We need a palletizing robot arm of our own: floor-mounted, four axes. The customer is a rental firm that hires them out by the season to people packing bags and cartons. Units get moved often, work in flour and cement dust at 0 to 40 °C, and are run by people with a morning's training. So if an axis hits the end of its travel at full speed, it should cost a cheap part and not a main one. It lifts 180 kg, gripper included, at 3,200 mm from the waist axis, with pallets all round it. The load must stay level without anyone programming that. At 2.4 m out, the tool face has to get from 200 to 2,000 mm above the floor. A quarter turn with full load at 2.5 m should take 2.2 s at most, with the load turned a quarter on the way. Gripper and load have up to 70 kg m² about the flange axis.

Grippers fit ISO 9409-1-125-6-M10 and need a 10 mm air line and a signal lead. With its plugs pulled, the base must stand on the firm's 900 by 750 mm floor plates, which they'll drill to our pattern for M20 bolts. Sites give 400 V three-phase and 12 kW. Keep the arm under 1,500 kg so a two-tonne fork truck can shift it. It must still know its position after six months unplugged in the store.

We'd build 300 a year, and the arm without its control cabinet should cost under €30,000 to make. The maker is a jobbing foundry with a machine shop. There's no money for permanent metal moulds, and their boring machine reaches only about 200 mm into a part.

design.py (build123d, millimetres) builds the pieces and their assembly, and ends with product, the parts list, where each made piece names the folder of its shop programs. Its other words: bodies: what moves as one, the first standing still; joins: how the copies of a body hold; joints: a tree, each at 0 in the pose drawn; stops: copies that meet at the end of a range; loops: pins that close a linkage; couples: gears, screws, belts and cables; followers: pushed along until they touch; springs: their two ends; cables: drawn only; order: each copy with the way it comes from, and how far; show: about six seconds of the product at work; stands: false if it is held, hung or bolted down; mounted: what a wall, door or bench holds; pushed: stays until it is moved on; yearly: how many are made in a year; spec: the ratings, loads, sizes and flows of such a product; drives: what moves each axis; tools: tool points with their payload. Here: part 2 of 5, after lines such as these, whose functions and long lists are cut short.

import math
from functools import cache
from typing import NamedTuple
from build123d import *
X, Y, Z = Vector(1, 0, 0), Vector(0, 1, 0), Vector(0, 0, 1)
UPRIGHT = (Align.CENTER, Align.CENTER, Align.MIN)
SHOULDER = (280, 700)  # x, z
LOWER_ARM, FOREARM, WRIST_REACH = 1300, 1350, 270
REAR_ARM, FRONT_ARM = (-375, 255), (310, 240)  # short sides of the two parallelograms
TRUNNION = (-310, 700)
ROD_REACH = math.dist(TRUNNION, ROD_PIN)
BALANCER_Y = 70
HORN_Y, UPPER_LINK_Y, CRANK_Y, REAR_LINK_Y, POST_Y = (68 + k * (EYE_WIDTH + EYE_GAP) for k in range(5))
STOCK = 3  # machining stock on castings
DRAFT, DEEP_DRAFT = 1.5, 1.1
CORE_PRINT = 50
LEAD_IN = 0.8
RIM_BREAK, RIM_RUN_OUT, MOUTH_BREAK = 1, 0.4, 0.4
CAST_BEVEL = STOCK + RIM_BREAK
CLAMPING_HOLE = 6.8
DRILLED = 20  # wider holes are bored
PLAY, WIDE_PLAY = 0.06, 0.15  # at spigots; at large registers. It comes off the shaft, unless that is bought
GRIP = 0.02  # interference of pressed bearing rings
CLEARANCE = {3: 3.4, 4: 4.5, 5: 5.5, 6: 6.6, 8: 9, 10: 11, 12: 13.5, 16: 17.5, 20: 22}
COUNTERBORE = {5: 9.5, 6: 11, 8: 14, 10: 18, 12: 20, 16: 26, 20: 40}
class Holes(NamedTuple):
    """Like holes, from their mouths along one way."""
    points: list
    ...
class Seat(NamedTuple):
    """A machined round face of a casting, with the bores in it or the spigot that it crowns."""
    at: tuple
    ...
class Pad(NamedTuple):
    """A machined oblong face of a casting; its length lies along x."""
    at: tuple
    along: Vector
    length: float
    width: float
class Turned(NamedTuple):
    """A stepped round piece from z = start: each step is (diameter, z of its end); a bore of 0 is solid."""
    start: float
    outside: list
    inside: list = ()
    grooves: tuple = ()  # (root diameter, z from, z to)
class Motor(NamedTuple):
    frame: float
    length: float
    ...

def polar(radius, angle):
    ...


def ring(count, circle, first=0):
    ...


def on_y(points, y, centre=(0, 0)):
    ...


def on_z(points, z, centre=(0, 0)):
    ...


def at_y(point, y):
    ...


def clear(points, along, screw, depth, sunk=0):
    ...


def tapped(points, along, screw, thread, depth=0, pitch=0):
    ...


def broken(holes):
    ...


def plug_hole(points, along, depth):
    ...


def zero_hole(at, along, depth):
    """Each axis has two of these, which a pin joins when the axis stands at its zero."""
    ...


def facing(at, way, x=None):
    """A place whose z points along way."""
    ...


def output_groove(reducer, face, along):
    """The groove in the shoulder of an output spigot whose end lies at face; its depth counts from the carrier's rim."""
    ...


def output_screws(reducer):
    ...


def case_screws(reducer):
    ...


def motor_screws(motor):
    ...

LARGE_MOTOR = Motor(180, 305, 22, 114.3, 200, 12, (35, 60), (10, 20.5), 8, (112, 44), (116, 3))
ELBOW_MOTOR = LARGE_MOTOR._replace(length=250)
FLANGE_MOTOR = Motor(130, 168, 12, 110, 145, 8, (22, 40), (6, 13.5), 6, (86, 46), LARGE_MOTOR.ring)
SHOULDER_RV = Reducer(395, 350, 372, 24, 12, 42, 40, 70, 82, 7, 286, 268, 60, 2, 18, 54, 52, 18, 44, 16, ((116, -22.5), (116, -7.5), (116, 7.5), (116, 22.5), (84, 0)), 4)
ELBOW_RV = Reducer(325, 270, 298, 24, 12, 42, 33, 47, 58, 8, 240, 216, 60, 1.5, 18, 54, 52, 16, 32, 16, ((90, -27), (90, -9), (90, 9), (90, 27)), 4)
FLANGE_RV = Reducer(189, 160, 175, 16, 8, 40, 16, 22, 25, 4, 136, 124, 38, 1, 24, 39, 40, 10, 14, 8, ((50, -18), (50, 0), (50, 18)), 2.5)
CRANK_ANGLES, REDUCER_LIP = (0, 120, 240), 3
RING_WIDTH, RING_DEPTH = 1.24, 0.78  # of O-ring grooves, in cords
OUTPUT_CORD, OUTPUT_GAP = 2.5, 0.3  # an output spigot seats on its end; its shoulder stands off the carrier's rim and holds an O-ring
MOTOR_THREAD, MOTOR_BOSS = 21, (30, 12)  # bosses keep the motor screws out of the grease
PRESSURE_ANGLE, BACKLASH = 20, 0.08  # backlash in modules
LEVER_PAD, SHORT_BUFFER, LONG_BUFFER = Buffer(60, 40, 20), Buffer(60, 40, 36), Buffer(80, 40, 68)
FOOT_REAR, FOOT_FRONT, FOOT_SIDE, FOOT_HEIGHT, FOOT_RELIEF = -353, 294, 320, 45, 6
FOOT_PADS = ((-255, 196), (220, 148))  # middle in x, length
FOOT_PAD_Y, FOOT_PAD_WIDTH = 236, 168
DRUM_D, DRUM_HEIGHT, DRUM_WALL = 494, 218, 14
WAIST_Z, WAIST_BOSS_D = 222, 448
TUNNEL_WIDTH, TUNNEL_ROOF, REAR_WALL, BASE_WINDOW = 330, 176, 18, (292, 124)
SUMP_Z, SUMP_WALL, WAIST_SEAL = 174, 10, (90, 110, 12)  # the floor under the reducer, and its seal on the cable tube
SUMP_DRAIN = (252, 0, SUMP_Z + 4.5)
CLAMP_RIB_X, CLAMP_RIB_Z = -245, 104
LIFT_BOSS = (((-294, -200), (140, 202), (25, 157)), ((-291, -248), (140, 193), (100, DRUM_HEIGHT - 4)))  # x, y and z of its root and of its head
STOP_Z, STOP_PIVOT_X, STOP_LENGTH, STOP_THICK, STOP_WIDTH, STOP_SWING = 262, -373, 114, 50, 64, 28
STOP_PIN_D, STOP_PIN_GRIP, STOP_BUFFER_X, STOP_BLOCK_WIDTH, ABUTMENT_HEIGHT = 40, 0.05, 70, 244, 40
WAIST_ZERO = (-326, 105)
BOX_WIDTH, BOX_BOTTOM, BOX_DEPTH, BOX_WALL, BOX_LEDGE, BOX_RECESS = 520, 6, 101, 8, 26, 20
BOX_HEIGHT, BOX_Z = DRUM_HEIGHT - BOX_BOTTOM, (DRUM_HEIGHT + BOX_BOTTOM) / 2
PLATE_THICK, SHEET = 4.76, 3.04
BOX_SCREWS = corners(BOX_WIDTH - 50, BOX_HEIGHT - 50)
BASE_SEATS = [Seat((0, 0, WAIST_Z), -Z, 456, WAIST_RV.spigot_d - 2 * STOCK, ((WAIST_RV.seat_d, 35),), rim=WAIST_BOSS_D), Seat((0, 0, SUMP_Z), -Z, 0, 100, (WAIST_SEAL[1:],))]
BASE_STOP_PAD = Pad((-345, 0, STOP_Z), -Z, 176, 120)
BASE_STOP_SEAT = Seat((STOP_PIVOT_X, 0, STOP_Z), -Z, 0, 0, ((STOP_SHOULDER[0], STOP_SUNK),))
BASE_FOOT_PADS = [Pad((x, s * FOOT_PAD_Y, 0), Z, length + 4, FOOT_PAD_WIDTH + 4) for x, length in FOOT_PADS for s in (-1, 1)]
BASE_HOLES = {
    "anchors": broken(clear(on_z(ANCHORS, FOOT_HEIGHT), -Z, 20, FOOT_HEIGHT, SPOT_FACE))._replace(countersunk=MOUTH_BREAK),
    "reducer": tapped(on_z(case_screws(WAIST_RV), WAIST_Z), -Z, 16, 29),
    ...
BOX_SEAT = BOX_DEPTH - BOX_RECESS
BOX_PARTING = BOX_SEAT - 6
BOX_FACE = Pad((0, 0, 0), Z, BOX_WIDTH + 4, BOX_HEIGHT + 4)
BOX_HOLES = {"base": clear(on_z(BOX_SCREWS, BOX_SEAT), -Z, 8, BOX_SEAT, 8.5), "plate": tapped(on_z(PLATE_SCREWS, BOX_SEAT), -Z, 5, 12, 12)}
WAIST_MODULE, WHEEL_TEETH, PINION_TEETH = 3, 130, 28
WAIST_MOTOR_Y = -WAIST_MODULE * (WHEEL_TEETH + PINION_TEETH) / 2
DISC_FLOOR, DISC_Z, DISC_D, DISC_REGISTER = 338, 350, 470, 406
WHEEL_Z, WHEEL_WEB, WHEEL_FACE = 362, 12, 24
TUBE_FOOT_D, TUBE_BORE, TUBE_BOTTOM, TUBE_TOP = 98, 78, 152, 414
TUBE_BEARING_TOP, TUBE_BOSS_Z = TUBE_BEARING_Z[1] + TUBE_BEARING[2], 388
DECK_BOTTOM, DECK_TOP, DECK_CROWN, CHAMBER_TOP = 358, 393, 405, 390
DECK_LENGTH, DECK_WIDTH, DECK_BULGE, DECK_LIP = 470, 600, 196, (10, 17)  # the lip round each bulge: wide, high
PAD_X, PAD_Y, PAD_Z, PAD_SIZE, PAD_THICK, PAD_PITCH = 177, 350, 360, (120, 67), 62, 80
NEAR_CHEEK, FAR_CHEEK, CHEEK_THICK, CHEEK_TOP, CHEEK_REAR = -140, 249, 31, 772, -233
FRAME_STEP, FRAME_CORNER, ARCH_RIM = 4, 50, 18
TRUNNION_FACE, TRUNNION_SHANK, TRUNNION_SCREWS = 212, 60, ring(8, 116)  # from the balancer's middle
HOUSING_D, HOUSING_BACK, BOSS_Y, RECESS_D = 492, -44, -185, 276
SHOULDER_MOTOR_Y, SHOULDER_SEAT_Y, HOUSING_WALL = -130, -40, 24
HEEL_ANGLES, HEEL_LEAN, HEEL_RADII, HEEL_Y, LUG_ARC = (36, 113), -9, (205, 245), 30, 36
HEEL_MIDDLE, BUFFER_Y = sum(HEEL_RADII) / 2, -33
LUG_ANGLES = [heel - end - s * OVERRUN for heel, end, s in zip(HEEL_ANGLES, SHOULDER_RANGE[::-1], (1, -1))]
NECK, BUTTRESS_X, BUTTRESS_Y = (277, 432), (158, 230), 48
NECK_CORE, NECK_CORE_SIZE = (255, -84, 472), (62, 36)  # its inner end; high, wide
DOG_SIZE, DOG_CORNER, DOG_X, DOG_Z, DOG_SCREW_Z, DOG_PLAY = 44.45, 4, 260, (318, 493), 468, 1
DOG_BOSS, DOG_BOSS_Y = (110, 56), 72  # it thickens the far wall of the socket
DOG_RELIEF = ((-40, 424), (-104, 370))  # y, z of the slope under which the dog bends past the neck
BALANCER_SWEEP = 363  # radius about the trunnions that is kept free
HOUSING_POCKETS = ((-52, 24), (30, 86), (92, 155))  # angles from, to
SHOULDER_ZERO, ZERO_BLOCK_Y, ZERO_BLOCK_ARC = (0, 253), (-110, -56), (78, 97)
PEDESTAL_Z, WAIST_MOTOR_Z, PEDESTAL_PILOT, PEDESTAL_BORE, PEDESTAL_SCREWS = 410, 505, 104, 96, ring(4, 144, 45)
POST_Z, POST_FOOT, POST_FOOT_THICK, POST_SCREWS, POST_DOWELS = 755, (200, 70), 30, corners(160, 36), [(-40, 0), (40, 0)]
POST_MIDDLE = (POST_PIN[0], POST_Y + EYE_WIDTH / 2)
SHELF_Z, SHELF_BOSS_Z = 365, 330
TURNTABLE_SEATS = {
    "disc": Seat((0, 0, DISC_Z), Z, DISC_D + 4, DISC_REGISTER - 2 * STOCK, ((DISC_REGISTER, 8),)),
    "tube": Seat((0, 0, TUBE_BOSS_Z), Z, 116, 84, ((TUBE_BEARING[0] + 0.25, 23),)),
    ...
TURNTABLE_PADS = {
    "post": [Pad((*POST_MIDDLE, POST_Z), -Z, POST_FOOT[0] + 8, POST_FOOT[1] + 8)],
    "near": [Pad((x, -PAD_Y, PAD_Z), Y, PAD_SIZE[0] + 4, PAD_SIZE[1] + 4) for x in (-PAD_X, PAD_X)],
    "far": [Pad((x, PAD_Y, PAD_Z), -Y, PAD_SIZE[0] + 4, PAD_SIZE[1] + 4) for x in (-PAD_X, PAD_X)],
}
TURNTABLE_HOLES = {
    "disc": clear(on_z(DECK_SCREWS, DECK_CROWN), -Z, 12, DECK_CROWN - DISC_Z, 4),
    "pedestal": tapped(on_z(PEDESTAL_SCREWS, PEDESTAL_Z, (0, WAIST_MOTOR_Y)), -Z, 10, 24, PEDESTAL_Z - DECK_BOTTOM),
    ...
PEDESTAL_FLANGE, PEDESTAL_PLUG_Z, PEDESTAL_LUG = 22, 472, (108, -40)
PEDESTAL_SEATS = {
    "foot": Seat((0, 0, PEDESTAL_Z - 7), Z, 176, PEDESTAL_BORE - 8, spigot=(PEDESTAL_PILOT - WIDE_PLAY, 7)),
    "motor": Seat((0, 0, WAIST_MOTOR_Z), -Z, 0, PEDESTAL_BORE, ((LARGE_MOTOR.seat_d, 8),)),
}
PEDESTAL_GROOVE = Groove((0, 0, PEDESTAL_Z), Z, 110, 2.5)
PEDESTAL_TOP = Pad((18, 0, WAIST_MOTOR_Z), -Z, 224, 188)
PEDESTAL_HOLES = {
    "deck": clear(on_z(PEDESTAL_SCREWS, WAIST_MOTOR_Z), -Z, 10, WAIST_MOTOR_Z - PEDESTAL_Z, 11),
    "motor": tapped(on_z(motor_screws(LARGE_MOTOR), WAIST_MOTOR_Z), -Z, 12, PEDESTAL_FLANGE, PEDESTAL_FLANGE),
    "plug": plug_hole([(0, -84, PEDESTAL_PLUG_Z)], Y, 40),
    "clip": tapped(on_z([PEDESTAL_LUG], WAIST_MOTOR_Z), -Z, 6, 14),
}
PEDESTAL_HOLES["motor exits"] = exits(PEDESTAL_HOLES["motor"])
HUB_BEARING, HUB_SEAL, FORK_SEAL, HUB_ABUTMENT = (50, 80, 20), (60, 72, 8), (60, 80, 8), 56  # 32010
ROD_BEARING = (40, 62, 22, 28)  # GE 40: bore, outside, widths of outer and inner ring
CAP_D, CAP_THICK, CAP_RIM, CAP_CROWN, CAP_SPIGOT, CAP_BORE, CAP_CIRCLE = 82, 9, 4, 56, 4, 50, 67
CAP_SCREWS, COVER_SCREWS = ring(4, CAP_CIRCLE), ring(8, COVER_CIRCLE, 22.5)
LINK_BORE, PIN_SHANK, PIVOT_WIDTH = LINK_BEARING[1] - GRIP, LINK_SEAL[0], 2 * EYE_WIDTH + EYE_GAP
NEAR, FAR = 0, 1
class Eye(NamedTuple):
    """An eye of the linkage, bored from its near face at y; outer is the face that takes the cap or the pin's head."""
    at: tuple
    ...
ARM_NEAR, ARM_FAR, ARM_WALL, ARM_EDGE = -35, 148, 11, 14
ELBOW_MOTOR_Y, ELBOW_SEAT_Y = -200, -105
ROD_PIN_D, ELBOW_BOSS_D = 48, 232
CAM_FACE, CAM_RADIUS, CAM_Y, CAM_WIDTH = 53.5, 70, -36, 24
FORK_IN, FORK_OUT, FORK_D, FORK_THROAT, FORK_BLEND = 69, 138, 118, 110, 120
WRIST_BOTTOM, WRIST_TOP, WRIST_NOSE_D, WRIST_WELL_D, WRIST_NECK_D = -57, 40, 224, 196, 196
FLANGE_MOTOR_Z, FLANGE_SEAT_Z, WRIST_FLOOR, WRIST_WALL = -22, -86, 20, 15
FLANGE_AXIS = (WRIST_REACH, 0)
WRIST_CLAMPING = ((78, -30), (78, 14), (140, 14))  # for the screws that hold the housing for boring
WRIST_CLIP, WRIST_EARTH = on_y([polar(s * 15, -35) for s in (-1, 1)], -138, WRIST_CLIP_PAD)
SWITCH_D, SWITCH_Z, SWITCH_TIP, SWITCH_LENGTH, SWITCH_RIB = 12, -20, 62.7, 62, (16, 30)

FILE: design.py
# The zero plate hangs from the neck beside the tool flange's rim.
ZERO_PLATE_Y, ZERO_PLATE_TOP, ZERO_PLATE_SIZE, ZERO_PLATE_SCREWS, FLANGE_ZERO_Z = -100, -60, (22, 71), (-67, -79), -123
ZERO_PLATE_HOLES = {"neck": clear(on_z([(0, z) for z in ZERO_PLATE_SCREWS], SHEET), -Z, 4, SHEET), "zero": zero_hole((0, FLANGE_ZERO_Z, SHEET), -Z, SHEET)}
WRIST_SEATS = {
    "reducer": Seat((*FLANGE_AXIS, FLANGE_SEAT_Z), Z, WRIST_NECK_D + 6, FLANGE_RV.spigot_d - 2 * STOCK, ((FLANGE_RV.seat_d, 42),), rim=WRIST_NECK_D),
    "pilot": Seat((*FLANGE_AXIS, FLANGE_MOTOR_Z - WRIST_FLOOR), Z, 0, FLANGE_MOTOR.pilot - 2 * STOCK, ((FLANGE_MOTOR.seat_d, WRIST_FLOOR + STOCK + 1),)),
    **{name: Seat((0, s * FORK_OUT, 0), Y * -s, FORK_D + 4, 66, ((HUB_BEARING[1], FORK_OUT - FORK_IN + 2),), rim=FORK_D) for name, s in (("near cheek", -1), ("far cheek", 1))},
}
HORN_EYE = Eye(FRONT_ARM, HORN_Y, PIN_SHANK, NEAR)
WRIST_MOTOR_PAD = Pad((*FLANGE_AXIS, FLANGE_MOTOR_Z), -Z, 133, 133)
WRIST_HOLES = {
    "reducer": tapped(on_z(case_screws(FLANGE_RV), FLANGE_SEAT_Z, FLANGE_AXIS), Z, 8, 21),
    "motor": tapped(on_z(motor_screws(FLANGE_MOTOR), FLANGE_MOTOR_Z, FLANGE_AXIS), -Z, 8, WRIST_FLOOR, WRIST_FLOOR),
    "near cover": tapped(on_y(COVER_SCREWS, -FORK_OUT), Y, 6, 15),
    "far cover": tapped(on_y(COVER_SCREWS, FORK_OUT), -Y, 6, 15),
    "clip": tapped([WRIST_CLIP, WRIST_EARTH], Y, 6, 14),
    **{f"{name} clamping": Holes(on_y(WRIST_CLAMPING, s * FORK_OUT), Y * -s, CLAMPING_HOLE, 26, countersink=12) for name, s in (("near", -1), ("far", 1))},
    "switch": tapped([(FORK_THROAT - 1, CAM_Y, SWITCH_Z)], X, SWITCH_D, SWITCH_RIB[0] + 2, SWITCH_RIB[0] + 2, pitch=1),
    "zero plate": tapped([(WRIST_REACH, ZERO_PLATE_Y, z) for z in ZERO_PLATE_SCREWS], Y, 4, 9),
    "plug": plug_hole(on_z(ring(2, 148), FLANGE_MOTOR_Z - 2, FLANGE_AXIS), -Z, WRIST_FLOOR + 1),
}
WRIST_SHAFT = Turned(-127, [(HUB_BEARING[0] - 0.02, 127)])
# Tool face: ISO 9409-1-125-6-M10, with its 80 H7 recess and its 160 h8 rim.
TOOL_THICK, TOOL_PILOT, TOOL_RIM, TOOL_CIRCLE, TOOL_COLLAR_D = 57, 80, 160, 125, 194
TOOL_FLANGE = Turned(0, [(FLANGE_RV.recess_d - WIDE_PLAY, FLANGE_RV.rim + OUTPUT_GAP), (TOOL_COLLAR_D, 24), (148, 35), (168, TOOL_THICK - 8), (TOOL_RIM - 0.03, TOOL_THICK)],
                     [(0, TOOL_THICK - 8), (TOOL_PILOT, TOOL_THICK)])
TOOL_GROOVE = output_groove(FLANGE_RV, (0, 0, 0), Z)
TOOL_SUMP, TOOL_DRAIN_Z = (FLANGE_RV.crank_radius, CRANK_ANGLES[2]), 14  # under a planet's pocket
TOOL_SIDE_HOLES = {
    "drain": plug_hole([(*polar(TOOL_COLLAR_D / 2, TOOL_SUMP[1]), TOOL_DRAIN_Z)], -Vector(*polar(1, TOOL_SUMP[1])), TOOL_COLLAR_D / 2 - TOOL_SUMP[0] + 5),
    "sump": Holes([(*polar(*TOOL_SUMP), 0)], Z, 8, TOOL_DRAIN_Z - 1),
    "zero": zero_hole((0, TOOL_COLLAR_D / 2, FLANGE_SEAT_Z - FLANGE_RV.out - FLANGE_ZERO_Z), -Y, 14),
}
TOOL_HOLES = {
    "carrier": broken(clear(on_z(output_screws(FLANGE_RV), TOOL_THICK), -Z, 8, TOOL_THICK, 23)),
    "tool": broken(tapped(on_z(ring(6, TOOL_CIRCLE, 30), TOOL_THICK), -Z, 10, 16)),
    "dowel": broken(Holes(on_z(ring(1, TOOL_CIRCLE), TOOL_THICK), -Z, 10, 12, reamed=True)),
}

# ---------------------------------------------------------------- balancer, along z from its trunnions
SHELL_D, SHELL_WALL, SHELL_REAR, SHELL_FRONT, SHELL_MOUTH, SHELL_BOSS = 290, 9, -328, 306, 250, 172
SHELL_SCREWS, HEAD_THICK, HATCH_BOSS_D = ring(12, 270, 15), 22, 122
LIFTING_EYE = (168, 8)  # above the axis, along it
# The springs' ends are closed and ground, and the middle one is wound left-handed; each is drawn as a tube
SPRINGS = ((239, 26, 9), (175, 20, 12), (127, 14, 16))  # outside, wire, working coils
SPRING_STEP, SPRING_PRELOADS, PISTON_FACE, HEAD_FACE = 8, (120, 120, 90), -250, 296
SPRING_SEATS = [outside - 2 * wire - 2 for outside, wire, _ in SPRINGS]
ROD_D, ROD_THREAD, HEAD_NOSE_D, HEAD_BORE, EYE_REST = 40, 24, 88, 44, 300  # the rod eye rests in the head when the pin is out
BUSH, BUSH_Z, ROD_SEAL = (40, 50, 50), (100, 240), (40, 50, 4)
ROD_EYE_D, ROD_EYE_THICK, ROD_EYE_LENGTH, ROD_EYE_SHANK = 88, 40, 95, 60
ROD_END = round(ROD_REACH) - ROD_EYE_LENGTH
# The near trunnion boss lies lowest in the mould and is cored out; the far one carries sprue and riser, and is bored from the solid.
SHELL_SEATS = [Seat((0, s * SHELL_BOSS, 0), Y * -s, 116, pocket, ((ROD_BEARING[1] - GRIP, ROD_BEARING[2]), (54, ROD_BEARING[2] + 5))) for s, pocket in ((-1, 48), (1, 0))]
SHELL_ENDS = [Seat((0, 0, SHELL_FRONT), -Z, SHELL_D + 4, SHELL_MOUTH - 2 * STOCK, ((SHELL_MOUTH, 52),), rim=SHELL_D),
              Seat((0, 0, SHELL_REAR), Z, 124, HUB_BEARING[1] - 2 * STOCK, ((HUB_BEARING[1], 20),), rim=HATCH_BOSS_D)]
SHELL_HOLES = {"head": tapped(on_z(SHELL_SCREWS, SHELL_FRONT), -Z, 8, 20), "cover": tapped(on_z(COVER_SCREWS, SHELL_REAR), Z, 6, 18, 18)}
BALANCER_HEAD = Turned(BUSH_Z[0], [(HEAD_NOSE_D, HEAD_FACE - 4 * SPRING_STEP), *((d, HEAD_FACE - k * SPRING_STEP) for k, d in reversed(list(enumerate(SPRING_SEATS)))),
                                   (SHELL_MOUTH - WIDE_PLAY, SHELL_FRONT), (SHELL_D, SHELL_FRONT + HEAD_THICK)],
                       [(BUSH[1], BUSH_Z[0] + BUSH[2]), (HEAD_BORE, BUSH_Z[1]), (BUSH[1], EYE_REST), (76, SHELL_FRONT + HEAD_THICK)])
HEAD_HOLES = {"shell": clear(on_z(SHELL_SCREWS, SHELL_FRONT + HEAD_THICK), -Z, 8, HEAD_THICK, 8),
              "vents": Holes(on_z(ring(2, 200), SHELL_FRONT + HEAD_THICK), -Z, 6, SHELL_FRONT + HEAD_THICK - HEAD_FACE)}
PISTON = Turned(PISTON_FACE - 18, [(244, PISTON_FACE), *((d, PISTON_FACE + (k + 1) * SPRING_STEP) for k, d in enumerate(SPRING_SEATS))], [(ROD_THREAD + 0.5, PISTON_FACE + 3 * SPRING_STEP)])
ROD_THREADS = ((PISTON.start - 28, PISTON.start + 4), (ROD_END + 4, ROD_END + 34))
BALANCER_ROD = Turned(ROD_THREADS[0][0], [(ROD_THREAD, PISTON.outside[-1][1]), (ROD_D - 0.06, ROD_END), (ROD_THREAD, ROD_THREADS[1][1])], (), ((19.6, ROD_END, ROD_END + 6),))
ROD_HOLES = {"tommy bar": Holes([(0, ROD_D / 2, -200)], -Y, 10, ROD_D)}
ROD_EYE_SEAT = Seat((0, ROD_EYE_THICK / 2, 0), -Y, 0, 0, ((ROD_BEARING[1] - GRIP, (ROD_EYE_THICK + ROD_BEARING[2]) / 2), (56, ROD_EYE_THICK + 1)))
ROD_EYE_HOLES = {"rod": tapped([(0, 0, ROD_END - ROD_REACH)], Z, ROD_THREAD, 40, 48)}
ROD_PIN_SHOULDER = ARM_FAR - BALANCER_Y - ROD_BEARING[3] / 2
BALANCER_PIN = Turned(-CAP_THICK, [(CAP_D, 0), (ROD_PIN_D - 0.02, ROD_PIN_SHOULDER), (ROD_BEARING[0] + GRIP, ROD_PIN_SHOULDER + ROD_BEARING[3])])
BALANCER_PIN_HOLES = {"ring": clear(on_z(CAP_SCREWS, -CAP_THICK), Z, 5, CAP_THICK, CAP_THICK - CAP_RIM), "puller": tapped([(0, 0, -CAP_THICK)], Z, 12, 24)}
TRUNNION_FLOAT = 0.5  # between a pin's shoulder and its bearing
TRUNNION_SHOULDER = TRUNNION_FACE - SHELL_BOSS - (ROD_BEARING[3] - ROD_BEARING[2]) / 2 - TRUNNION_FLOAT
TRUNNION_CAP, TRUNNION_RIM = 12, 6
TRUNNION_PIN = Turned(-TRUNNION_CAP, [(104, -TRUNNION_RIM), (136, 0), (TRUNNION_SHANK - 0.02, TRUNNION_SHOULDER), (ROD_BEARING[0] + GRIP, TRUNNION_SHOULDER + ROD_BEARING[3] - 1)])
TRUNNION_HOLES = {"ring": clear(on_z(TRUNNION_SCREWS, -TRUNNION_RIM), Z, 6, TRUNNION_RIM), "jack": plug_hole(on_z(ring(2, 76, 90), -TRUNNION_CAP), Z, TRUNNION_CAP)}


# ---------------------------------------------------------------- input gears, along z from the motor's face
class InputGear(NamedTuple):
    motor: Motor
    module: float
    teeth: int
    face: tuple  # z from, to
    screw_length: int

    @property
    def blank(self):
        (shaft, floor), root = self.motor.shaft, self.module * (self.teeth - 2.5)
        sleeve = round(1.55 * shaft)
        stem = [(int(root) - 1, self.face[0])] if root < sleeve else []
        return Turned(8, [(sleeve, floor + 8 if stem else self.face[0]), *stem, (self.module * (self.teeth + 2), self.face[1])],
                      [(shaft, floor), (CLEARANCE[self.motor.tip_screw], self.seat), (COUNTERBORE[self.motor.tip_screw], self.face[1])])

    @property
    def seat(self):
        return self.motor.shaft[1] + self.screw_length - 2 * self.motor.tip_screw

    @property
    def keyway_end(self):
        return self.motor.shaft[1] - 8


def sun_gear(motor, reducer, distance, screw_length):
    end = distance + reducer.out - 2
    return InputGear(motor, reducer.module, reducer.sun, (end - reducer.width - 2, end), screw_length)


WAIST_PINION = InputGear(LARGE_MOTOR, WAIST_MODULE, PINION_TEETH, (WAIST_MOTOR_Z - WHEEL_Z - WHEEL_FACE - 1, WAIST_MOTOR_Z - WHEEL_Z + 1), 90)
SHOULDER_GEAR = sun_gear(LARGE_MOTOR, SHOULDER_RV, SHOULDER_SEAT_Y - SHOULDER_MOTOR_Y, 110)
ELBOW_GEAR = sun_gear(ELBOW_MOTOR, ELBOW_RV, ELBOW_SEAT_Y - ELBOW_MOTOR_Y, 90)
FLANGE_GEAR = sun_gear(FLANGE_MOTOR, FLANGE_RV, FLANGE_MOTOR_Z - FLANGE_SEAT_Z, 50)


# ================================================================ features
def side(y):
    """A sketch plane across the arm: its x is x, its y is the height."""
    return Plane.XZ.offset(-y)


def level(z):
    return Plane.XY.offset(z)


def rims(solid, way):
    return [e for f in solid.faces().filter_by(GeomType.PLANE) if abs(f.normal_at().dot(way)) > 0.999 for e in f.edges()]


def slab(sketch, way, length, edge=0, mode=Mode.ADD):
    """Extrudes a sketch, and rounds the edges of both its ends."""
    solids = [Solid.extrude(face, way * length) for face in sketch.faces()]
    add([s.fillet(edge, rims(s, way)) if edge else s for s in solids], mode=mode)


def drafted(sketch, way, length, edge=0, draft=DRAFT, mode=Mode.ADD, bevel=0):
    """Draws a sketch from the parting with draft, and rounds or bevels the far edge."""
    solids = []
    for face in sketch.faces():
        solid = Solid.extrude_taper(face if face.normal_at().dot(way) > 0 else -face, way * length, draft)
        far = max(solid.faces().filter_by(GeomType.PLANE), key=lambda f: f.center().dot(way))
        solids.append(solid.fillet(edge, far.edges()) if edge else solid.chamfer(bevel, None, far.edges()) if bevel else solid)
    add(solids, mode=mode)


def both_ways(sketch, down, up, edge=0, way=Y, mode=Mode.ADD):
    """Draws a sketch from the parting into drag and cope."""
    drafted(sketch, -way, down, edge, DEEP_DRAFT, mode)
    drafted(sketch, way, up, edge, DEEP_DRAFT, mode)


def mound(xs, ys, zs, edge, mode=Mode.ADD):
    """A block that narrows upward, with its upright and top edges rounded."""
    with BuildSketch(level(zs[0])) as footprint:
        with Locations((sum(xs) / 2, sum(ys) / 2)):
            RectangleRounded(xs[1] - xs[0], ys[1] - ys[0], edge + 1 + (zs[1] - zs[0]) // 50)
    drafted(footprint.sketch, Z, zs[1] - zs[0], edge, DEEP_DRAFT, mode)


def block(xs, ys, zs, edge=0, mode=Mode.ADD):
    solid = Solid.make_box(xs[1] - xs[0], ys[1] - ys[0], zs[1] - zs[0], Plane((xs[0], ys[0], zs[0])))
    add(solid.fillet(edge, solid.edges()) if edge else solid, mode=mode)


def barrel(at, way, d, length, edge=0, mode=Mode.ADD):
    solid = Solid.make_cylinder(d / 2, length, Plane(facing(at, way)))
    add(solid.fillet(edge, rims(solid, way)) if edge else solid, mode=mode)


def boss(at, way, d, length, edge=0, draft=DEEP_DRAFT, mode=Mode.ADD):
    """A round boss or pocket that narrows from d as it is drawn."""
    end = d / 2 - length * math.tan(math.radians(draft))
    add(spun([(0, 0), (d / 2, 0), (end, length), (0, length)], {2: edge} if edge else None).moved(facing(at, way)), mode=mode)


def bevelled_pad(sketch, way, length):
    """A pad without draft, from the cast face that is to be machined."""
    solids = [Solid.extrude(face, way * length) for face in sketch.faces()]
    add([s.chamfer(CAST_BEVEL, None, min(s.faces(), key=lambda f: f.center().dot(way)).edges()) for s in solids])


def bevelled_boss(at, way, d, length):
    bevelled_pad(facing(at, way) * Face(Wire.make_circle(d / 2)), way, length)


def lean_ends(ends, half, reach):
    """What is left of a shape along z that parts at y = 0 when its ends have draft; at y = half they lie as given."""
    rise, fall = (v * math.tan(math.radians(DEEP_DRAFT)) for v in (half, reach - half))
    with BuildPart() as wedge:
        with BuildSketch(Plane.YZ):
            Polygon((0, ends[0] - rise), (reach, ends[0] + fall), (reach, ends[1] - fall), (0, ends[1] + rise), (-reach, ends[1] - fall), (-reach, ends[0] + fall), align=None)
        extrude(amount=reach, both=True)
    return wedge.part


def cored(blank, cores):
    with BuildPart() as casting:
        add(blank)
        add(cores, mode=Mode.SUBTRACT)
    return casting.part


def spun(points, rounds=None):
    """A solid of revolution about z through (radius, z); rounds gives radii for the corners by their number."""
    face = Face(Wire.make_polygon([(r, 0, z) for r, z in points]))
    for k, radius in (rounds or {}).items():
        face = face.fillet_2d(radius, [face.vertices().sort_by_distance((points[k][0], 0, points[k][1]))[0]])
    return Solid.revolve(face, 360, Axis.Z)


def hole_cutter(holes):
    points = [(holes.d / 2, holes.depth), (0, holes.depth), (0, -1)]
    mouth = lambda r: [(r + holes.broken + 1, -1), (r, holes.broken)] if holes.broken else [(r, -1)]
    if holes.tap:
        ends = [(holes.tap / 2, holes.thread), (holes.d / 2, holes.thread)] if holes.thread < holes.depth else []
        points[0] = points[0] if ends else (holes.tap / 2, holes.depth)
        return spun([*points, *mouth(holes.tap / 2), *ends])
    if holes.recess[0]:
        r, deep = holes.recess[0] / 2, holes.recess[1]
        floor = [(holes.d / 2 + holes.countersunk, deep), (holes.d / 2, deep + holes.countersunk)] if holes.countersunk else [(holes.d / 2, deep)]
        return spun([*points, *mouth(r), (r, deep), *floor])
    if holes.countersink:
        return spun([*points, (holes.countersink / 2 + 1, -1), (holes.d / 2, (holes.countersink - holes.d) / 2)])
    return spun([*points, *mouth(holes.d / 2)])


def drill(*patterns):
    cutters = [(hole_cutter(holes), holes) for holes in patterns]
    add([cutter.moved(facing(p, holes.along)) for cutter, holes in cutters for p in holes.points], mode=Mode.SUBTRACT)


def machine(*cuts, stock=STOCK):
    """Takes the stock off seats and pads; each bore and spigot gets its lead-in, each rim its chamfer."""
    over = -stock - 1
    for cut in cuts:
        if isinstance(cut, Pad):
            cutter = Solid.make_box(cut.length, cut.width, -over, Plane((-cut.length / 2, -cut.width / 2, over)))
        elif cut.spigot:
            r, height = cut.spigot[0] / 2, cut.spigot[1]
            cutter = spun([(0, over), (cut.face / 2, over), (cut.face / 2, height), (r, height), (r, LEAD_IN), (r - LEAD_IN, 0), (0, 0)])
        else:
            mouth = cut.face / 2 or cut.bores[0][0] / 2 + LEAD_IN
            points, depth = [(0, over), (mouth, over), (mouth, 0)], LEAD_IN if cut.bores else 0
            if cut.bores and cut.face:
                points.append((cut.bores[0][0] / 2 + LEAD_IN, 0))
            for d, deep in cut.bores:
                points, depth = [*points, (d / 2, depth), *([(d / 2, deep)] if deep > depth else [])], deep
            cutter = spun([*points, (0, depth)])
        add(cutter.moved(facing(cut.at, cut.along)), mode=Mode.SUBTRACT)
        if isinstance(cut, Seat) and cut.rim:
            inner, outer = cut.rim / 2 - RIM_BREAK, cut.rim / 2 + RIM_RUN_OUT
            add(spun([(inner - 1, -1), (outer, -1), (outer, outer - inner)]).moved(facing(cut.at, cut.along)), mode=Mode.SUBTRACT)


def sink(groove):
    inner, outer, deep = groove.bore / 2, groove.bore / 2 + RING_WIDTH * groove.cord, RING_DEPTH * groove.cord
    add(spun([(inner, 0), (inner, deep), (outer, deep), (outer, 0)]).moved(facing(groove.at, groove.along)), mode=Mode.SUBTRACT)


def contour(steps, start, sign, chamfer=0.5):
    """(radius, z) along the steps, with each outer corner chamfered; sign is 1 outside and -1 in a bore. Drilled bores stay sharp."""
    points, small = [], DRILLED if sign < 0 else 0
    for k, (d, end) in enumerate(steps):
        before, after = (steps[j][0] if 0 <= j < len(steps) else -sign * math.inf for j in (k - 1, k + 1))
        r, broken = d / 2, d / 2 - sign * chamfer
        points += [(broken, start), (r, start + chamfer)] if d > small and sign * (d - before) > 2 * chamfer else [(r, start)]
        points += [(r, end - chamfer), (broken, end)] if d > small and sign * (d - after) > 2 * chamfer else [(r, end)]
        start = end
    return points


def turn(piece):
    """Revolves a stepped piece and sinks its grooves."""
    outside = contour(piece.outside, piece.start, 1)
    inside = contour(piece.inside or [(0, piece.outside[-1][1])], piece.start, -1)
    with BuildSketch(Plane.XZ) as section:
        Polygon(*outside, *inside[::-1], align=None)
        for root, low, high in piece.grooves:
            with Locations((root / 2, low)):
                Rectangle(6, high - low, align=Align.MIN, mode=Mode.SUBTRACT)
    revolve(section.sketch, Axis.Z)


def toothed(module, teeth):
    """Outline of an involute spur gear with a tooth on +x."""
    pitch, angle = module * teeth / 2, math.radians(PRESSURE_ANGLE)
    base, tip, low = pitch * math.cos(angle), pitch + module, pitch - 1.12 * module

    def flank(r, sign, turned):
        a = math.acos(min(base / r, 1))
        half = (math.pi / 2 - BACKLASH) / teeth + math.tan(angle) - angle - math.tan(a) + a
        return Vector(*polar(r, turned + sign * math.degrees(half)))

    start, edges = max(base, low), []
    for k in range(teeth):
        a, step = 360 * k / teeth, 360 / teeth
        for sign in (-1, 1):
            edges.append(Edge.make_three_point_arc(*(flank(r, sign, a) for r in (start, (2 * start + tip) / 3, tip))))
            if start > low:
                edges.append(Edge.make_line(flank(low, sign, a), flank(start, sign, a)))
        edges.append(Edge.make_three_point_arc(flank(tip, -1, a), polar(tip, a), flank(tip, 1, a)))
        edges.append(Edge.make_three_point_arc(flank(low, 1, a), polar(pitch - 1.25 * module, a + step / 2), flank(low, -1, a + step)))
    return Face(Wire(edges))


def hob(module, teeth, low, high):
    gaps = Face(Wire.make_circle(module * (teeth / 2 + 2)), [toothed(module, teeth).outer_wire()])
    extrude(gaps.moved(Pos(0, 0, low)), high - low, dir=Z, mode=Mode.SUBTRACT)


def tangent(point, centre, d, sign):
    """Where a line from the point touches the circle; sign chooses the side."""
    away = math.degrees(math.atan2(point[1] - centre[1], point[0] - centre[0]))
    u, v = polar(d / 2, away + sign * math.degrees(math.acos(d / 2 / math.dist(point, centre))))
    return centre[0] + u, centre[1] + v


def sector(radii, start, end):
    """A stretch of a ring between two angles."""
    with BuildSketch() as stretch:
        with BuildLine():
            arcs = [CenterArc((0, 0), r, start, end - start) for r in radii]
            for t in (0, 1):
                Line(*(arc @ t for arc in arcs))
        make_face()
    return stretch.sketch


def near(shapes, *points):
    return [shapes.sort_by_distance(p)[0] for p in points]

# ================================================================ castings
@cache
def base_blank():
    """It parts under the foot, above its four pads; a side core forms the rear wall."""
    r, seat, waist = DRUM_D / 2, WAIST_BOSS_D / 2, 254
    with BuildPart() as base:
        with BuildSketch(level(FOOT_RELIEF)) as foot:
            with BuildLine():
                rear, front = (FOOT_REAR, 278), (FOOT_FRONT, 262)
                for s in (-1, 1):
                    ThreePointArc((rear[0], s * rear[1]), (-30, s * FOOT_SIDE), (front[0], s * front[1]))
                Line((rear[0], -rear[1]), rear)
                Polyline((front[0], -front[1]), (front[0], -125), (waist, -85), (waist, 85), (front[0], 125), front)
            make_face()
            fillet(foot.vertices().filter_by(lambda v: v.X > 0), 45)
            fillet(foot.vertices().filter_by(lambda v: v.X < 0), 8)
        drafted(foot.sketch, Z, FOOT_HEIGHT - FOOT_RELIEF, 6, DEEP_DRAFT)
        with BuildSketch(level(FOOT_RELIEF)) as pads:
            add(foot.sketch_local)
            (rear_x, rear_length), (front_x, front_length) = FOOT_PADS
            with Locations(((rear_x + rear_length / 2 + front_x - front_length / 2) / 2, 0)):
                Rectangle(front_x - front_length / 2 - rear_x - rear_length / 2, 3 * FOOT_SIDE, mode=Mode.SUBTRACT)
            Rectangle(3 * FOOT_SIDE, 2 * FOOT_PAD_Y - FOOT_PAD_WIDTH, mode=Mode.SUBTRACT)
            Circle(r - DRUM_WALL + 6, mode=Mode.SUBTRACT)
        drafted(pads.sketch, -Z, FOOT_RELIEF - RIM_BREAK)
        with BuildSketch(level(RIM_BREAK)) as soles:
            add(pads.sketch_local)
            offset(amount=-0.5)
        drafted(soles.sketch, -Z, CAST_BEVEL, draft=45)
        add(spun([(0, 20), (r + 20, 20), (r + 19, FOOT_HEIGHT - 0.5), (r + 3.5, FOOT_HEIGHT), (r, DRUM_HEIGHT), (seat + 0.2, DRUM_HEIGHT), (seat, WAIST_Z + STOCK), (0, WAIST_Z + STOCK)], {3: 14, 4: 10})
            & Solid.extrude_taper(level(FOOT_RELIEF) * Face.make_rect(2 * waist - 3, 2 * FOOT_SIDE), Z * 240, DEEP_DRAFT))
        mound((FOOT_REAR + 2, -150), (-TUNNEL_WIDTH / 2 - 2, TUNNEL_WIDTH / 2 + 2), (20, DRUM_HEIGHT - 2), 10)
        mound((FOOT_REAR - 30, FOOT_REAR + REAR_WALL + 14), (-BOX_WIDTH / 2 - 4, BOX_WIDTH / 2 + 4), (FOOT_RELIEF, DRUM_HEIGHT), 10)
        for s in (-1, 1):  # lifting bosses
            for (xs, ys, zs), edge in zip(LIFT_BOSS, (10, 9)):
                mound(xs, sorted(s * y for y in ys), zs, edge)
        mound((220, 260), (-46, 46), (FOOT_RELIEF, 143), 8)
        mound((230, SUMP_DRAIN[0] + 0.7), (-15, 15), (140, 194), 3)
        with BuildSketch(level(DRUM_HEIGHT - 14)) as stop_block:
            with Locations(BASE_STOP_PAD.at[:2]):
                RectangleRounded(BASE_STOP_PAD.length - 8, STOP_BLOCK_WIDTH + 3, 20)
        drafted(stop_block.sketch, Z, STOP_Z + 10 - DRUM_HEIGHT, draft=DEEP_DRAFT)
        with BuildSketch(level(STOP_Z - 5)) as runway:
            with Locations(BASE_STOP_PAD.at[:2]):
                RectangleRounded(BASE_STOP_PAD.length - 12, BASE_STOP_PAD.width - 6, 10)
        drafted(runway.sketch, Z, 5 + STOCK, bevel=CAST_BEVEL)
        with BuildSketch(level(STOP_Z - 5)) as abutments:
            heel, toe = (Vector(STOP_PIVOT_X, 0) + Vector(STOP_BUFFER_X + s * (LEVER_PAD.length / 2 + 6), STOP_WIDTH / 2 + LEVER_PAD.thick).rotate(Axis.Z, STOP_SWING) for s in (-1, 1))
            Polygon(heel, toe, (toe.X, STOP_BLOCK_WIDTH / 2 - 1), (heel.X, STOP_BLOCK_WIDTH / 2 - 1), align=None)
            fillet(abutments.vertices(), 4)
            mirror(about=Plane.XZ)
        drafted(abutments.sketch, Z, ABUTMENT_HEIGHT + 5, draft=DEEP_DRAFT)
        block((FOOT_REAR - 100, FOOT_REAR), (-300, 300), (0, WAIST_Z), mode=Mode.SUBTRACT)
        # The window to the connector box, and the waist's grease room with the hole for its seal
        with BuildSketch(Plane.YZ.offset(FOOT_REAR)) as window:
            with Locations((0, BOX_Z)):
                RectangleRounded(*BASE_WINDOW, 14)
        drafted(window.sketch, X, REAR_WALL + 8, mode=Mode.SUBTRACT)
        boss((0, 0, WAIST_Z + STOCK), -Z, BASE_SEATS[0].cored + 1, WAIST_Z + STOCK - SUMP_Z, mode=Mode.SUBTRACT)
        boss((0, 0, SUMP_Z), -Z, BASE_SEATS[1].cored + 0.5, SUMP_Z - TUBE_BOTTOM, mode=Mode.SUBTRACT)
    return base.part


@cache
def base_core():
    """Room for the harness, open below; it leaves the floor of the grease room, a rib round its drain, and a rib for the harness clamps"""
    r, well, hole, under = DRUM_D / 2 - DRUM_WALL, BASE_SEATS[0].cored / 2, BASE_SEATS[1].cored / 2, SUMP_Z - SUMP_WALL
    tunnel = (FOOT_REAR + REAR_WALL, -120), (-150, 150)
    with BuildPart() as core:
        boss((0, 0, FOOT_RELIEF), Z, 2 * r + 8, 178 - FOOT_RELIEF, 20)
        mound(*tunnel, (FOOT_RELIEF, TUNNEL_ROOF), 16)
        drafted(core.faces().sort_by(Axis.Z)[0], -Z, FOOT_RELIEF + CORE_PRINT, draft=DEEP_DRAFT)
        mound((FOOT_REAR + REAR_WALL + 4, -280), (-71, 71), (150, 234), 12)
        add(spun([(0, TUBE_BOTTOM + 2), (hole + 16, TUBE_BOTTOM + 2), (hole + 22, under), (well + SUMP_WALL, under), (well + SUMP_WALL + 2, 180), (0, 180)]), mode=Mode.SUBTRACT)
        for middle, size, foot in (((r - 20, 0), (70, 29), under + 1), ((CLAMP_RIB_X, 0), (25, 320), CLAMP_RIB_Z)):
            drafted(level(180) * Pos(*middle) * Face.make_rect(*size), -Z, 180 - foot, 2, DEEP_DRAFT, Mode.SUBTRACT)
    return core.part


def make_base():
    casting = cored(base_blank(), [base_core()])
    with BuildPart() as base:
        add(casting)
        machine(*BASE_SEATS, BASE_STOP_PAD, BASE_STOP_SEAT, *BASE_FOOT_PADS)
        drill(*BASE_HOLES.values())
    return base.part


@cache
def connector_box_casting():
    """It parts in the ledge for the plate."""
    with BuildPart() as box:
        with BuildSketch(level(BOX_PARTING)) as outside:
            RectangleRounded(BOX_WIDTH + 3, BOX_HEIGHT + 3, 15.5)
        drafted(outside.sketch, Z, BOX_DEPTH - BOX_PARTING, 3, DEEP_DRAFT)
        drafted(outside.sketch, -Z, BOX_PARTING + STOCK, 0, DEEP_DRAFT)
        with BuildSketch(level(BOX_DEPTH)) as recess:
            RectangleRounded(BOX_WIDTH - 2 * BOX_WALL + 1, BOX_HEIGHT - 2 * BOX_WALL + 1, 8)
        drafted(recess.sketch, -Z, BOX_RECESS, mode=Mode.SUBTRACT)
        for inset, start, end in ((BOX_WALL, -STOCK, BOX_SEAT - 12), (BOX_LEDGE, BOX_SEAT - 12, BOX_PARTING), (BOX_LEDGE, BOX_SEAT, BOX_PARTING)):
            with BuildSketch(level(start)) as room:
                Rectangle(BOX_WIDTH - 2 * inset, BOX_HEIGHT - 2 * inset)
                grown = 46 if inset == BOX_WALL else 51
                with Locations(*((u + math.copysign(12, u), v + math.copysign(12, v)) for u, v in BOX_SCREWS)):
                    RectangleRounded(grown, grown, grown / 2 - 12, mode=Mode.SUBTRACT)
            drafted(room.sketch, Z * math.copysign(1, end - start), abs(end - start), mode=Mode.SUBTRACT)
    return box.part


def make_connector_box():
    casting = connector_box_casting()
    with BuildPart() as box:
        add(casting)
        machine(BOX_FACE)
        drill(*BOX_HOLES.values())
    return box.part


def motor_bosses(holes):
    for at in holes.points:
        boss(Vector(at) + Y * (HOUSING_WALL - 6), Y, MOTOR_BOSS[0], MOTOR_BOSS[1] + 6, 3)


def cheek_outline(front):
    """A cheek with its trunnion boss; front gives the corners of its front edge, from the top down."""
    knee, d = (CHEEK_REAR, 528), 2 * (CHEEK_TOP - TRUNNION[1])
    touch, top = tangent(knee, TRUNNION, d, -1), (TRUNNION[0], CHEEK_TOP)
    with BuildSketch() as cheek:
        with BuildLine():
            Polyline(top, *front, (CHEEK_REAR, DECK_BOTTOM + 10), knee, touch)
            ThreePointArc(touch, (TRUNNION[0] - d / 2, TRUNNION[1]), top)
        make_face()
        fillet(near(cheek.vertices(), knee), 30)
    return cheek.sketch


def heel_face(angle):
    """In a sketch about the shoulder axis: its x runs outward along the heel's front face."""
    return Rot(0, 0, angle) * Pos(HEEL_MIDDLE, 0) * Rot(0, 0, HEEL_LEAN)


@cache
def turntable_casting():
    """A lost-foam casting: its pattern burns out in the sand, so its walls have no draft."""
    (sx, sz), bulges = SHOULDER, [(0, s * (WAIST_MOTOR_Y + 100)) for s in (-1, 1)]
    with BuildPart() as table:
        with BuildSketch(level(DECK_BOTTOM)) as deck:
            RectangleRounded(DECK_LENGTH, DECK_WIDTH, 12)
            with Locations(*bulges):
                Circle(DECK_BULGE)
        slab(deck.sketch, Z, DECK_TOP - DECK_BOTTOM - 1, 5)
        for bulge in bulges:
            barrel((*bulge, DECK_BOTTOM), Z, 2 * (DECK_BULGE + DECK_LIP[0]), DECK_LIP[1], 4)
        bevelled_boss((0, 0, DISC_Z - STOCK), Z, DISC_D - 2, 20)
        barrel((0, 0, DECK_BOTTOM + 10), Z, DISC_D - 4, DECK_CROWN - DECK_BOTTOM - 10, 3)
        bevelled_boss((0, WAIST_MOTOR_Y, PEDESTAL_Z + STOCK), -Z, 172, PEDESTAL_Z + STOCK - DECK_BOTTOM - 5)
        barrel((0, WAIST_MOTOR_Y, DISC_Z), Z, 124, 20, 4)
        for s in (-1, 1):  # transport pads
            with BuildSketch(side(s * (PAD_Y + STOCK))) as pads:
                with Locations((-PAD_X, PAD_Z), (PAD_X, PAD_Z)):
                    RectangleRounded(*PAD_SIZE, 6)
            bevelled_pad(pads.sketch, Y * -s, PAD_THICK)
        block((-346, -225), (-20, 120), (SHELF_Z - 18, SHELF_Z), 5)
        barrel((*WAIST_ZERO, SHELF_BOSS_Z), Z, 24, 25, 2)
        block((222, 272), (-250, -215), (326, 388), 5)
        # Near cheek: a raised frame round a sunk panel with a rimmed arch, running into the shoulder housing
        slab(side(NEAR_CHEEK + 2 + FRAME_STEP) * cheek_outline([(150, CHEEK_TOP), (215, DECK_BOTTOM + 10)]), Y, CHEEK_THICK - 2 - FRAME_STEP, 5)
        with BuildSketch(side(NEAR_CHEEK + 2)) as frame:
            Polygon((CHEEK_REAR, DECK_BOTTOM + 10), (190, DECK_BOTTOM + 10), (150, CHEEK_TOP - 6), (CHEEK_REAR, CHEEK_TOP - 6), align=None)
            fillet(near(frame.vertices(), (CHEEK_REAR, CHEEK_TOP)), FRAME_CORNER)
        slab(frame.sketch, Y, 16, 3)
        with BuildSketch(side(NEAR_CHEEK - 10)) as panel:
            with Locations((-15, 545)):
                RectangleRounded(376, 380, 36)
            with Locations((0, DECK_CROWN + 2)):
                Rectangle(500, 100, align=(Align.CENTER, Align.MAX), mode=Mode.SUBTRACT)
            with Locations((-11, DECK_CROWN + 189 + ARCH_RIM)):
                RectangleRounded(204 + 2 * ARCH_RIM, 300, 50 + ARCH_RIM, align=(Align.CENTER, Align.MAX), mode=Mode.SUBTRACT)
        slab(panel.sketch, Y, 19, mode=Mode.SUBTRACT)
        with BuildSketch(side(NEAR_CHEEK - 10)) as arch:
            with Locations((-11, DECK_CROWN + 9)):
                RectangleRounded(204, 180, 8, align=(Align.CENTER, Align.MIN))
                with Locations((0, 60)):
                    Rectangle(204, 130, align=(Align.CENTER, Align.MIN), mode=Mode.SUBTRACT)
                with Locations((0, 5)):
                    RectangleRounded(204, 175, 50, align=(Align.CENTER, Align.MIN))
        slab(arch.sketch, Y, 60, mode=Mode.SUBTRACT)
        slab(side(FAR_CHEEK) * cheek_outline([(-200, POST_Z - 12), (0, POST_Z - 12), (70, DECK_BOTTOM + 10)]), Y, CHEEK_THICK - 2, 5)
        with BuildSketch(side(FAR_CHEEK + 16)) as far_panel:
            Polygon((-205, 420), (20, 420), (-28, 695), (-205, 695), align=None)
            fillet(far_panel.vertices(), 30)
        slab(far_panel.sketch, Y, 30, 5, Mode.SUBTRACT)
        for s in (-1, 1):
            bevelled_boss(at_y(TRUNNION, BALANCER_Y + s * (TRUNNION_FACE + STOCK)), Y * -s, 141, 20)
        with BuildSketch(level(POST_Z + STOCK)) as post_pad:
            with Locations(POST_MIDDLE):
                RectangleRounded(POST_FOOT[0] + 4, POST_FOOT[1] + 4, 12)
        bevelled_pad(post_pad.sketch, -Z, 40)
        # Shoulder housing on its foot
        neck, heel = NECK, (120, DECK_BOTTOM - 12)
        throat = (heel[0], 470)
        chin, nape = tangent(neck, SHOULDER, HOUSING_D, 1), tangent(throat, SHOULDER, HOUSING_D, -1)
        with BuildSketch(side(NEAR_CHEEK)) as housing:
            with BuildLine():
                Polyline(nape, throat, heel, (neck[0], heel[1]), neck, chin)
                ThreePointArc(chin, (sx, sz + HOUSING_D / 2), nape)
            make_face()
            fillet(near(housing.vertices(), neck, throat, heel, (neck[0], heel[1])), 12)
        slab(housing.sketch, Y, HOUSING_BACK - NEAR_CHEEK, 8)
        rise, r = NEAR_CHEEK - BOSS_Y, RECESS_D / 2
        add(spun([(0, -5), (r + 36, -5), (r + 36, 0.3), (r + 22, 1), (r + 17, rise), (0, rise)], {3: 12, 4: 7}).moved(facing(at_y(SHOULDER, NEAR_CHEEK), -Y)))
        with BuildSketch(side(BOSS_Y + 3)) as rib:
            with BuildLine():
                Polyline((222, 480), (222, DECK_BOTTOM + 10), (175, DECK_BOTTOM + 10), (175, 610), (sx, 610), (sx, 550))
                RadiusArc((sx, 550), (222, 480), -72)
            make_face()
        slab(rib.sketch, Y, NEAR_CHEEK + 17 - BOSS_Y, 6)
        with BuildSketch(side(ZERO_BLOCK_Y[0])) as zero_block:
            with Locations(SHOULDER):
                add(sector((235, SHOULDER_ZERO[1] + 10), *ZERO_BLOCK_ARC))
            fillet(zero_block.vertices(), 4)
        slab(zero_block.sketch, Y, ZERO_BLOCK_Y[1] - ZERO_BLOCK_Y[0], 3)
        slab(side(-125) * Pos(sx, sz) * sector((235, HOUSING_D / 2 + 5), -58, -22), Y, 65, 3)
        bevelled_boss(at_y(SHOULDER, SHOULDER_SEAT_Y + STOCK), -Y, 400, 20)
        floor = NEAR_CHEEK - SHOULDER_MOTOR_Y + STOCK
        add(spun([(0, floor), (r - 2, floor), (r, rise + 1), (0, rise + 1)]).moved(facing(at_y(SHOULDER, NEAR_CHEEK), -Y)), mode=Mode.SUBTRACT)
        # Pockets, and the rooms of the reducer and of the waist gears
        with BuildSketch(side(NEAR_CHEEK + 16)) as pockets:
            for start, end in HOUSING_POCKETS:
                SlotArc(Edge.make_circle(219, Plane((sx, sz, 0)), start + 4, end - 4), 26)
        slab(pockets.sketch, Y, 100, 5, Mode.SUBTRACT)
        with BuildSketch(side(HOUSING_BACK - 12)) as lug:
            with Locations(Pos(sx, sz) * Rot(0, 0, LUG_ANGLES[1])):
                add(sector(HEEL_RADII, 0, LUG_ARC))
                Rectangle(2 * HOUSING_D, 2 * SHORT_BUFFER.thick, mode=Mode.SUBTRACT)
            with Locations(TRUNNION):
                Circle(BALANCER_SWEEP, mode=Mode.SUBTRACT)
        slab(lug.sketch, Y, HEEL_Y - HOUSING_BACK + 12)
        with BuildSketch(side(HOUSING_BACK - 12)) as buttress:
            rear, front = BUTTRESS_X
            Polygon((rear, CHAMBER_TOP - 2), (front, CHAMBER_TOP - 2), (front, neck[1]), neck, chin, SHOULDER, (rear, 560), align=None)
            with Locations(SHOULDER):
                Circle(HEEL_RADII[0], mode=Mode.SUBTRACT)
            with Locations(Pos(sx, sz) * heel_face(LUG_ANGLES[0])):
                Rectangle(HOUSING_D, 2 * LONG_BUFFER.thick, mode=Mode.SUBTRACT)
            fillet(buttress.vertices().filter_by(lambda v: v.X < rear + 1 and v.Y > neck[1]), 6)
        slab(buttress.sketch, Y, BUTTRESS_Y - HOUSING_BACK + 12)
        with BuildSketch(Plane.YZ.offset(NECK_CORE[0])) as neck_core:
            with Locations(NECK_CORE[1:]):
                SlotOverall(*NECK_CORE_SIZE, rotation=90)
        slab(neck_core.sketch, -X, 180, 15, Mode.SUBTRACT)
        with BuildSketch(side(BUTTRESS_Y)) as dog_boss:
            add(buttress.sketch_local)
            with Locations((DOG_X, neck[1] + DOG_BOSS[1] / 2)):
                Rectangle(*DOG_BOSS, mode=Mode.INTERSECT)
        slab(dog_boss.sketch, Y, DOG_BOSS_Y - BUTTRESS_Y)
        with BuildSketch(level(neck[1] - 10)) as socket:
            with Locations((DOG_X, -DOG_PLAY / 2)):
                RectangleRounded(DOG_SIZE + 2 * DOG_PLAY, DOG_SIZE + DOG_PLAY, DOG_CORNER)
        slab(socket.sketch, Z, DOG_Z[1] + 30 - neck[1], mode=Mode.SUBTRACT)
        half = DOG_SIZE / 2
        with BuildSketch(Plane.YZ.offset(DOG_X - half - DOG_PLAY)) as relief:
            Polygon(*DOG_RELIEF, *((y, DOG_Z[0]) for y, _ in DOG_RELIEF[::-1]), align=None)
            fillet(near(relief.vertices(), DOG_RELIEF[1]), 20)
        slab(relief.sketch, X, 2 * DOG_SIZE, 8, Mode.SUBTRACT)
        with BuildSketch(level(DECK_BOTTOM - 1)) as reliefs:
            Rectangle(DECK_LENGTH - 36, DECK_WIDTH - 44)
            Circle(DISC_D / 2 + 12, mode=Mode.SUBTRACT)
            Rectangle(170, DECK_WIDTH, mode=Mode.SUBTRACT)
            fillet(reliefs.vertices(), 8)
        slab(reliefs.sketch, Z, 18, mode=Mode.SUBTRACT)
        barrel(at_y(SHOULDER, SHOULDER_MOTOR_Y + HOUSING_WALL), Y, TURNTABLE_SEATS["reducer"].cored, 100, 8, Mode.SUBTRACT)
        motor_bosses(TURNTABLE_HOLES["motor"])
        add(spun([(0, 340), (DISC_REGISTER / 2 - STOCK, 340), (DISC_REGISTER / 2 - STOCK, DECK_BOTTOM - 1.5), (DISC_REGISTER / 2 + STOCK, DECK_BOTTOM - 0.5), (DISC_REGISTER / 2 + STOCK, CHAMBER_TOP), (0, CHAMBER_TOP)]), mode=Mode.SUBTRACT)
        barrel((0, 0, TUBE_BOSS_Z - STOCK), Z, 110, 25)
        barrel((0, 0, DISC_Z), Z, TURNTABLE_SEATS["tube"].cored, 80, mode=Mode.SUBTRACT)
        barrel((0, WAIST_MOTOR_Y, DECK_BOTTOM + 1), Z, TURNTABLE_SEATS["pedestal"].cored, 70, mode=Mode.SUBTRACT)
        barrel(at_y(SHOULDER, BOSS_Y), Y, TURNTABLE_SEATS["motor"].cored, 100, mode=Mode.SUBTRACT)
        barrel(at_y(TRUNNION, BOSS_Y), Y, TURNTABLE_SEATS["far trunnion"].cored, 500, mode=Mode.SUBTRACT)
    return table.part


def make_turntable():
    casting = turntable_casting()
    with BuildPart() as table:
        add(casting)
        machine(*TURNTABLE_SEATS.values(), *(pad for pads in TURNTABLE_PADS.values() for pad in pads))
        drill(*TURNTABLE_HOLES.values())
    return table.part


@cache
def pedestal_casting():
    parting, under, foot = WAIST_MOTOR_Z - RIM_BREAK, WAIST_MOTOR_Z - PEDESTAL_FLANGE, PEDESTAL_Z - STOCK
    with BuildPart() as pedestal:
        with BuildSketch(level(parting)) as flange:
            RectangleRounded(LARGE_MOTOR.frame + 2, LARGE_MOTOR.frame + 2, 12)
        with BuildSketch(level(parting)) as lug:
            with Locations((PEDESTAL_LUG[0] - 10, PEDESTAL_LUG[1])):
                RectangleRounded(52, 36, 8)
        for outline in (flange.sketch, lug.sketch):
            drafted(outline, -Z, parting - under)
            drafted(outline, Z, CAST_BEVEL, draft=45)
        with Locations((0, 0, foot)):
            Cone(62, 63.5, under - foot, align=UPRIGHT)
        for angle in (-45, 45):
            with BuildSketch(level(under)) as ribs:
                SlotCenterToCenter(2 * math.hypot(*PEDESTAL_SCREWS[0]), 29, rotation=angle)
            drafted(ribs.sketch, -Z, under - foot, draft=1)
        with Locations((0, 0, PEDESTAL_Z - 7 - STOCK)):
            Cone(55, 56, 12, align=UPRIGHT)
        with BuildSketch(side(-84)) as boss:
            with Locations((0, PEDESTAL_PLUG_Z)):
                Circle(13)
                Polygon((-13, 0), (13, 0), (14, 15), (-14, 15), align=None)
        slab(boss.sketch, Y, 30)
        barrel((0, 0, PEDESTAL_Z - 20), Z, PEDESTAL_BORE, 130, mode=Mode.SUBTRACT)
    return pedestal.part


def make_motor_pedestal():
    casting = pedestal_casting()
    with BuildPart() as pedestal:
        add(casting)
        machine(PEDESTAL_TOP, *PEDESTAL_SEATS.values())
        sink(PEDESTAL_GROOVE)
        drill(*PEDESTAL_HOLES.values())
    return pedestal.part
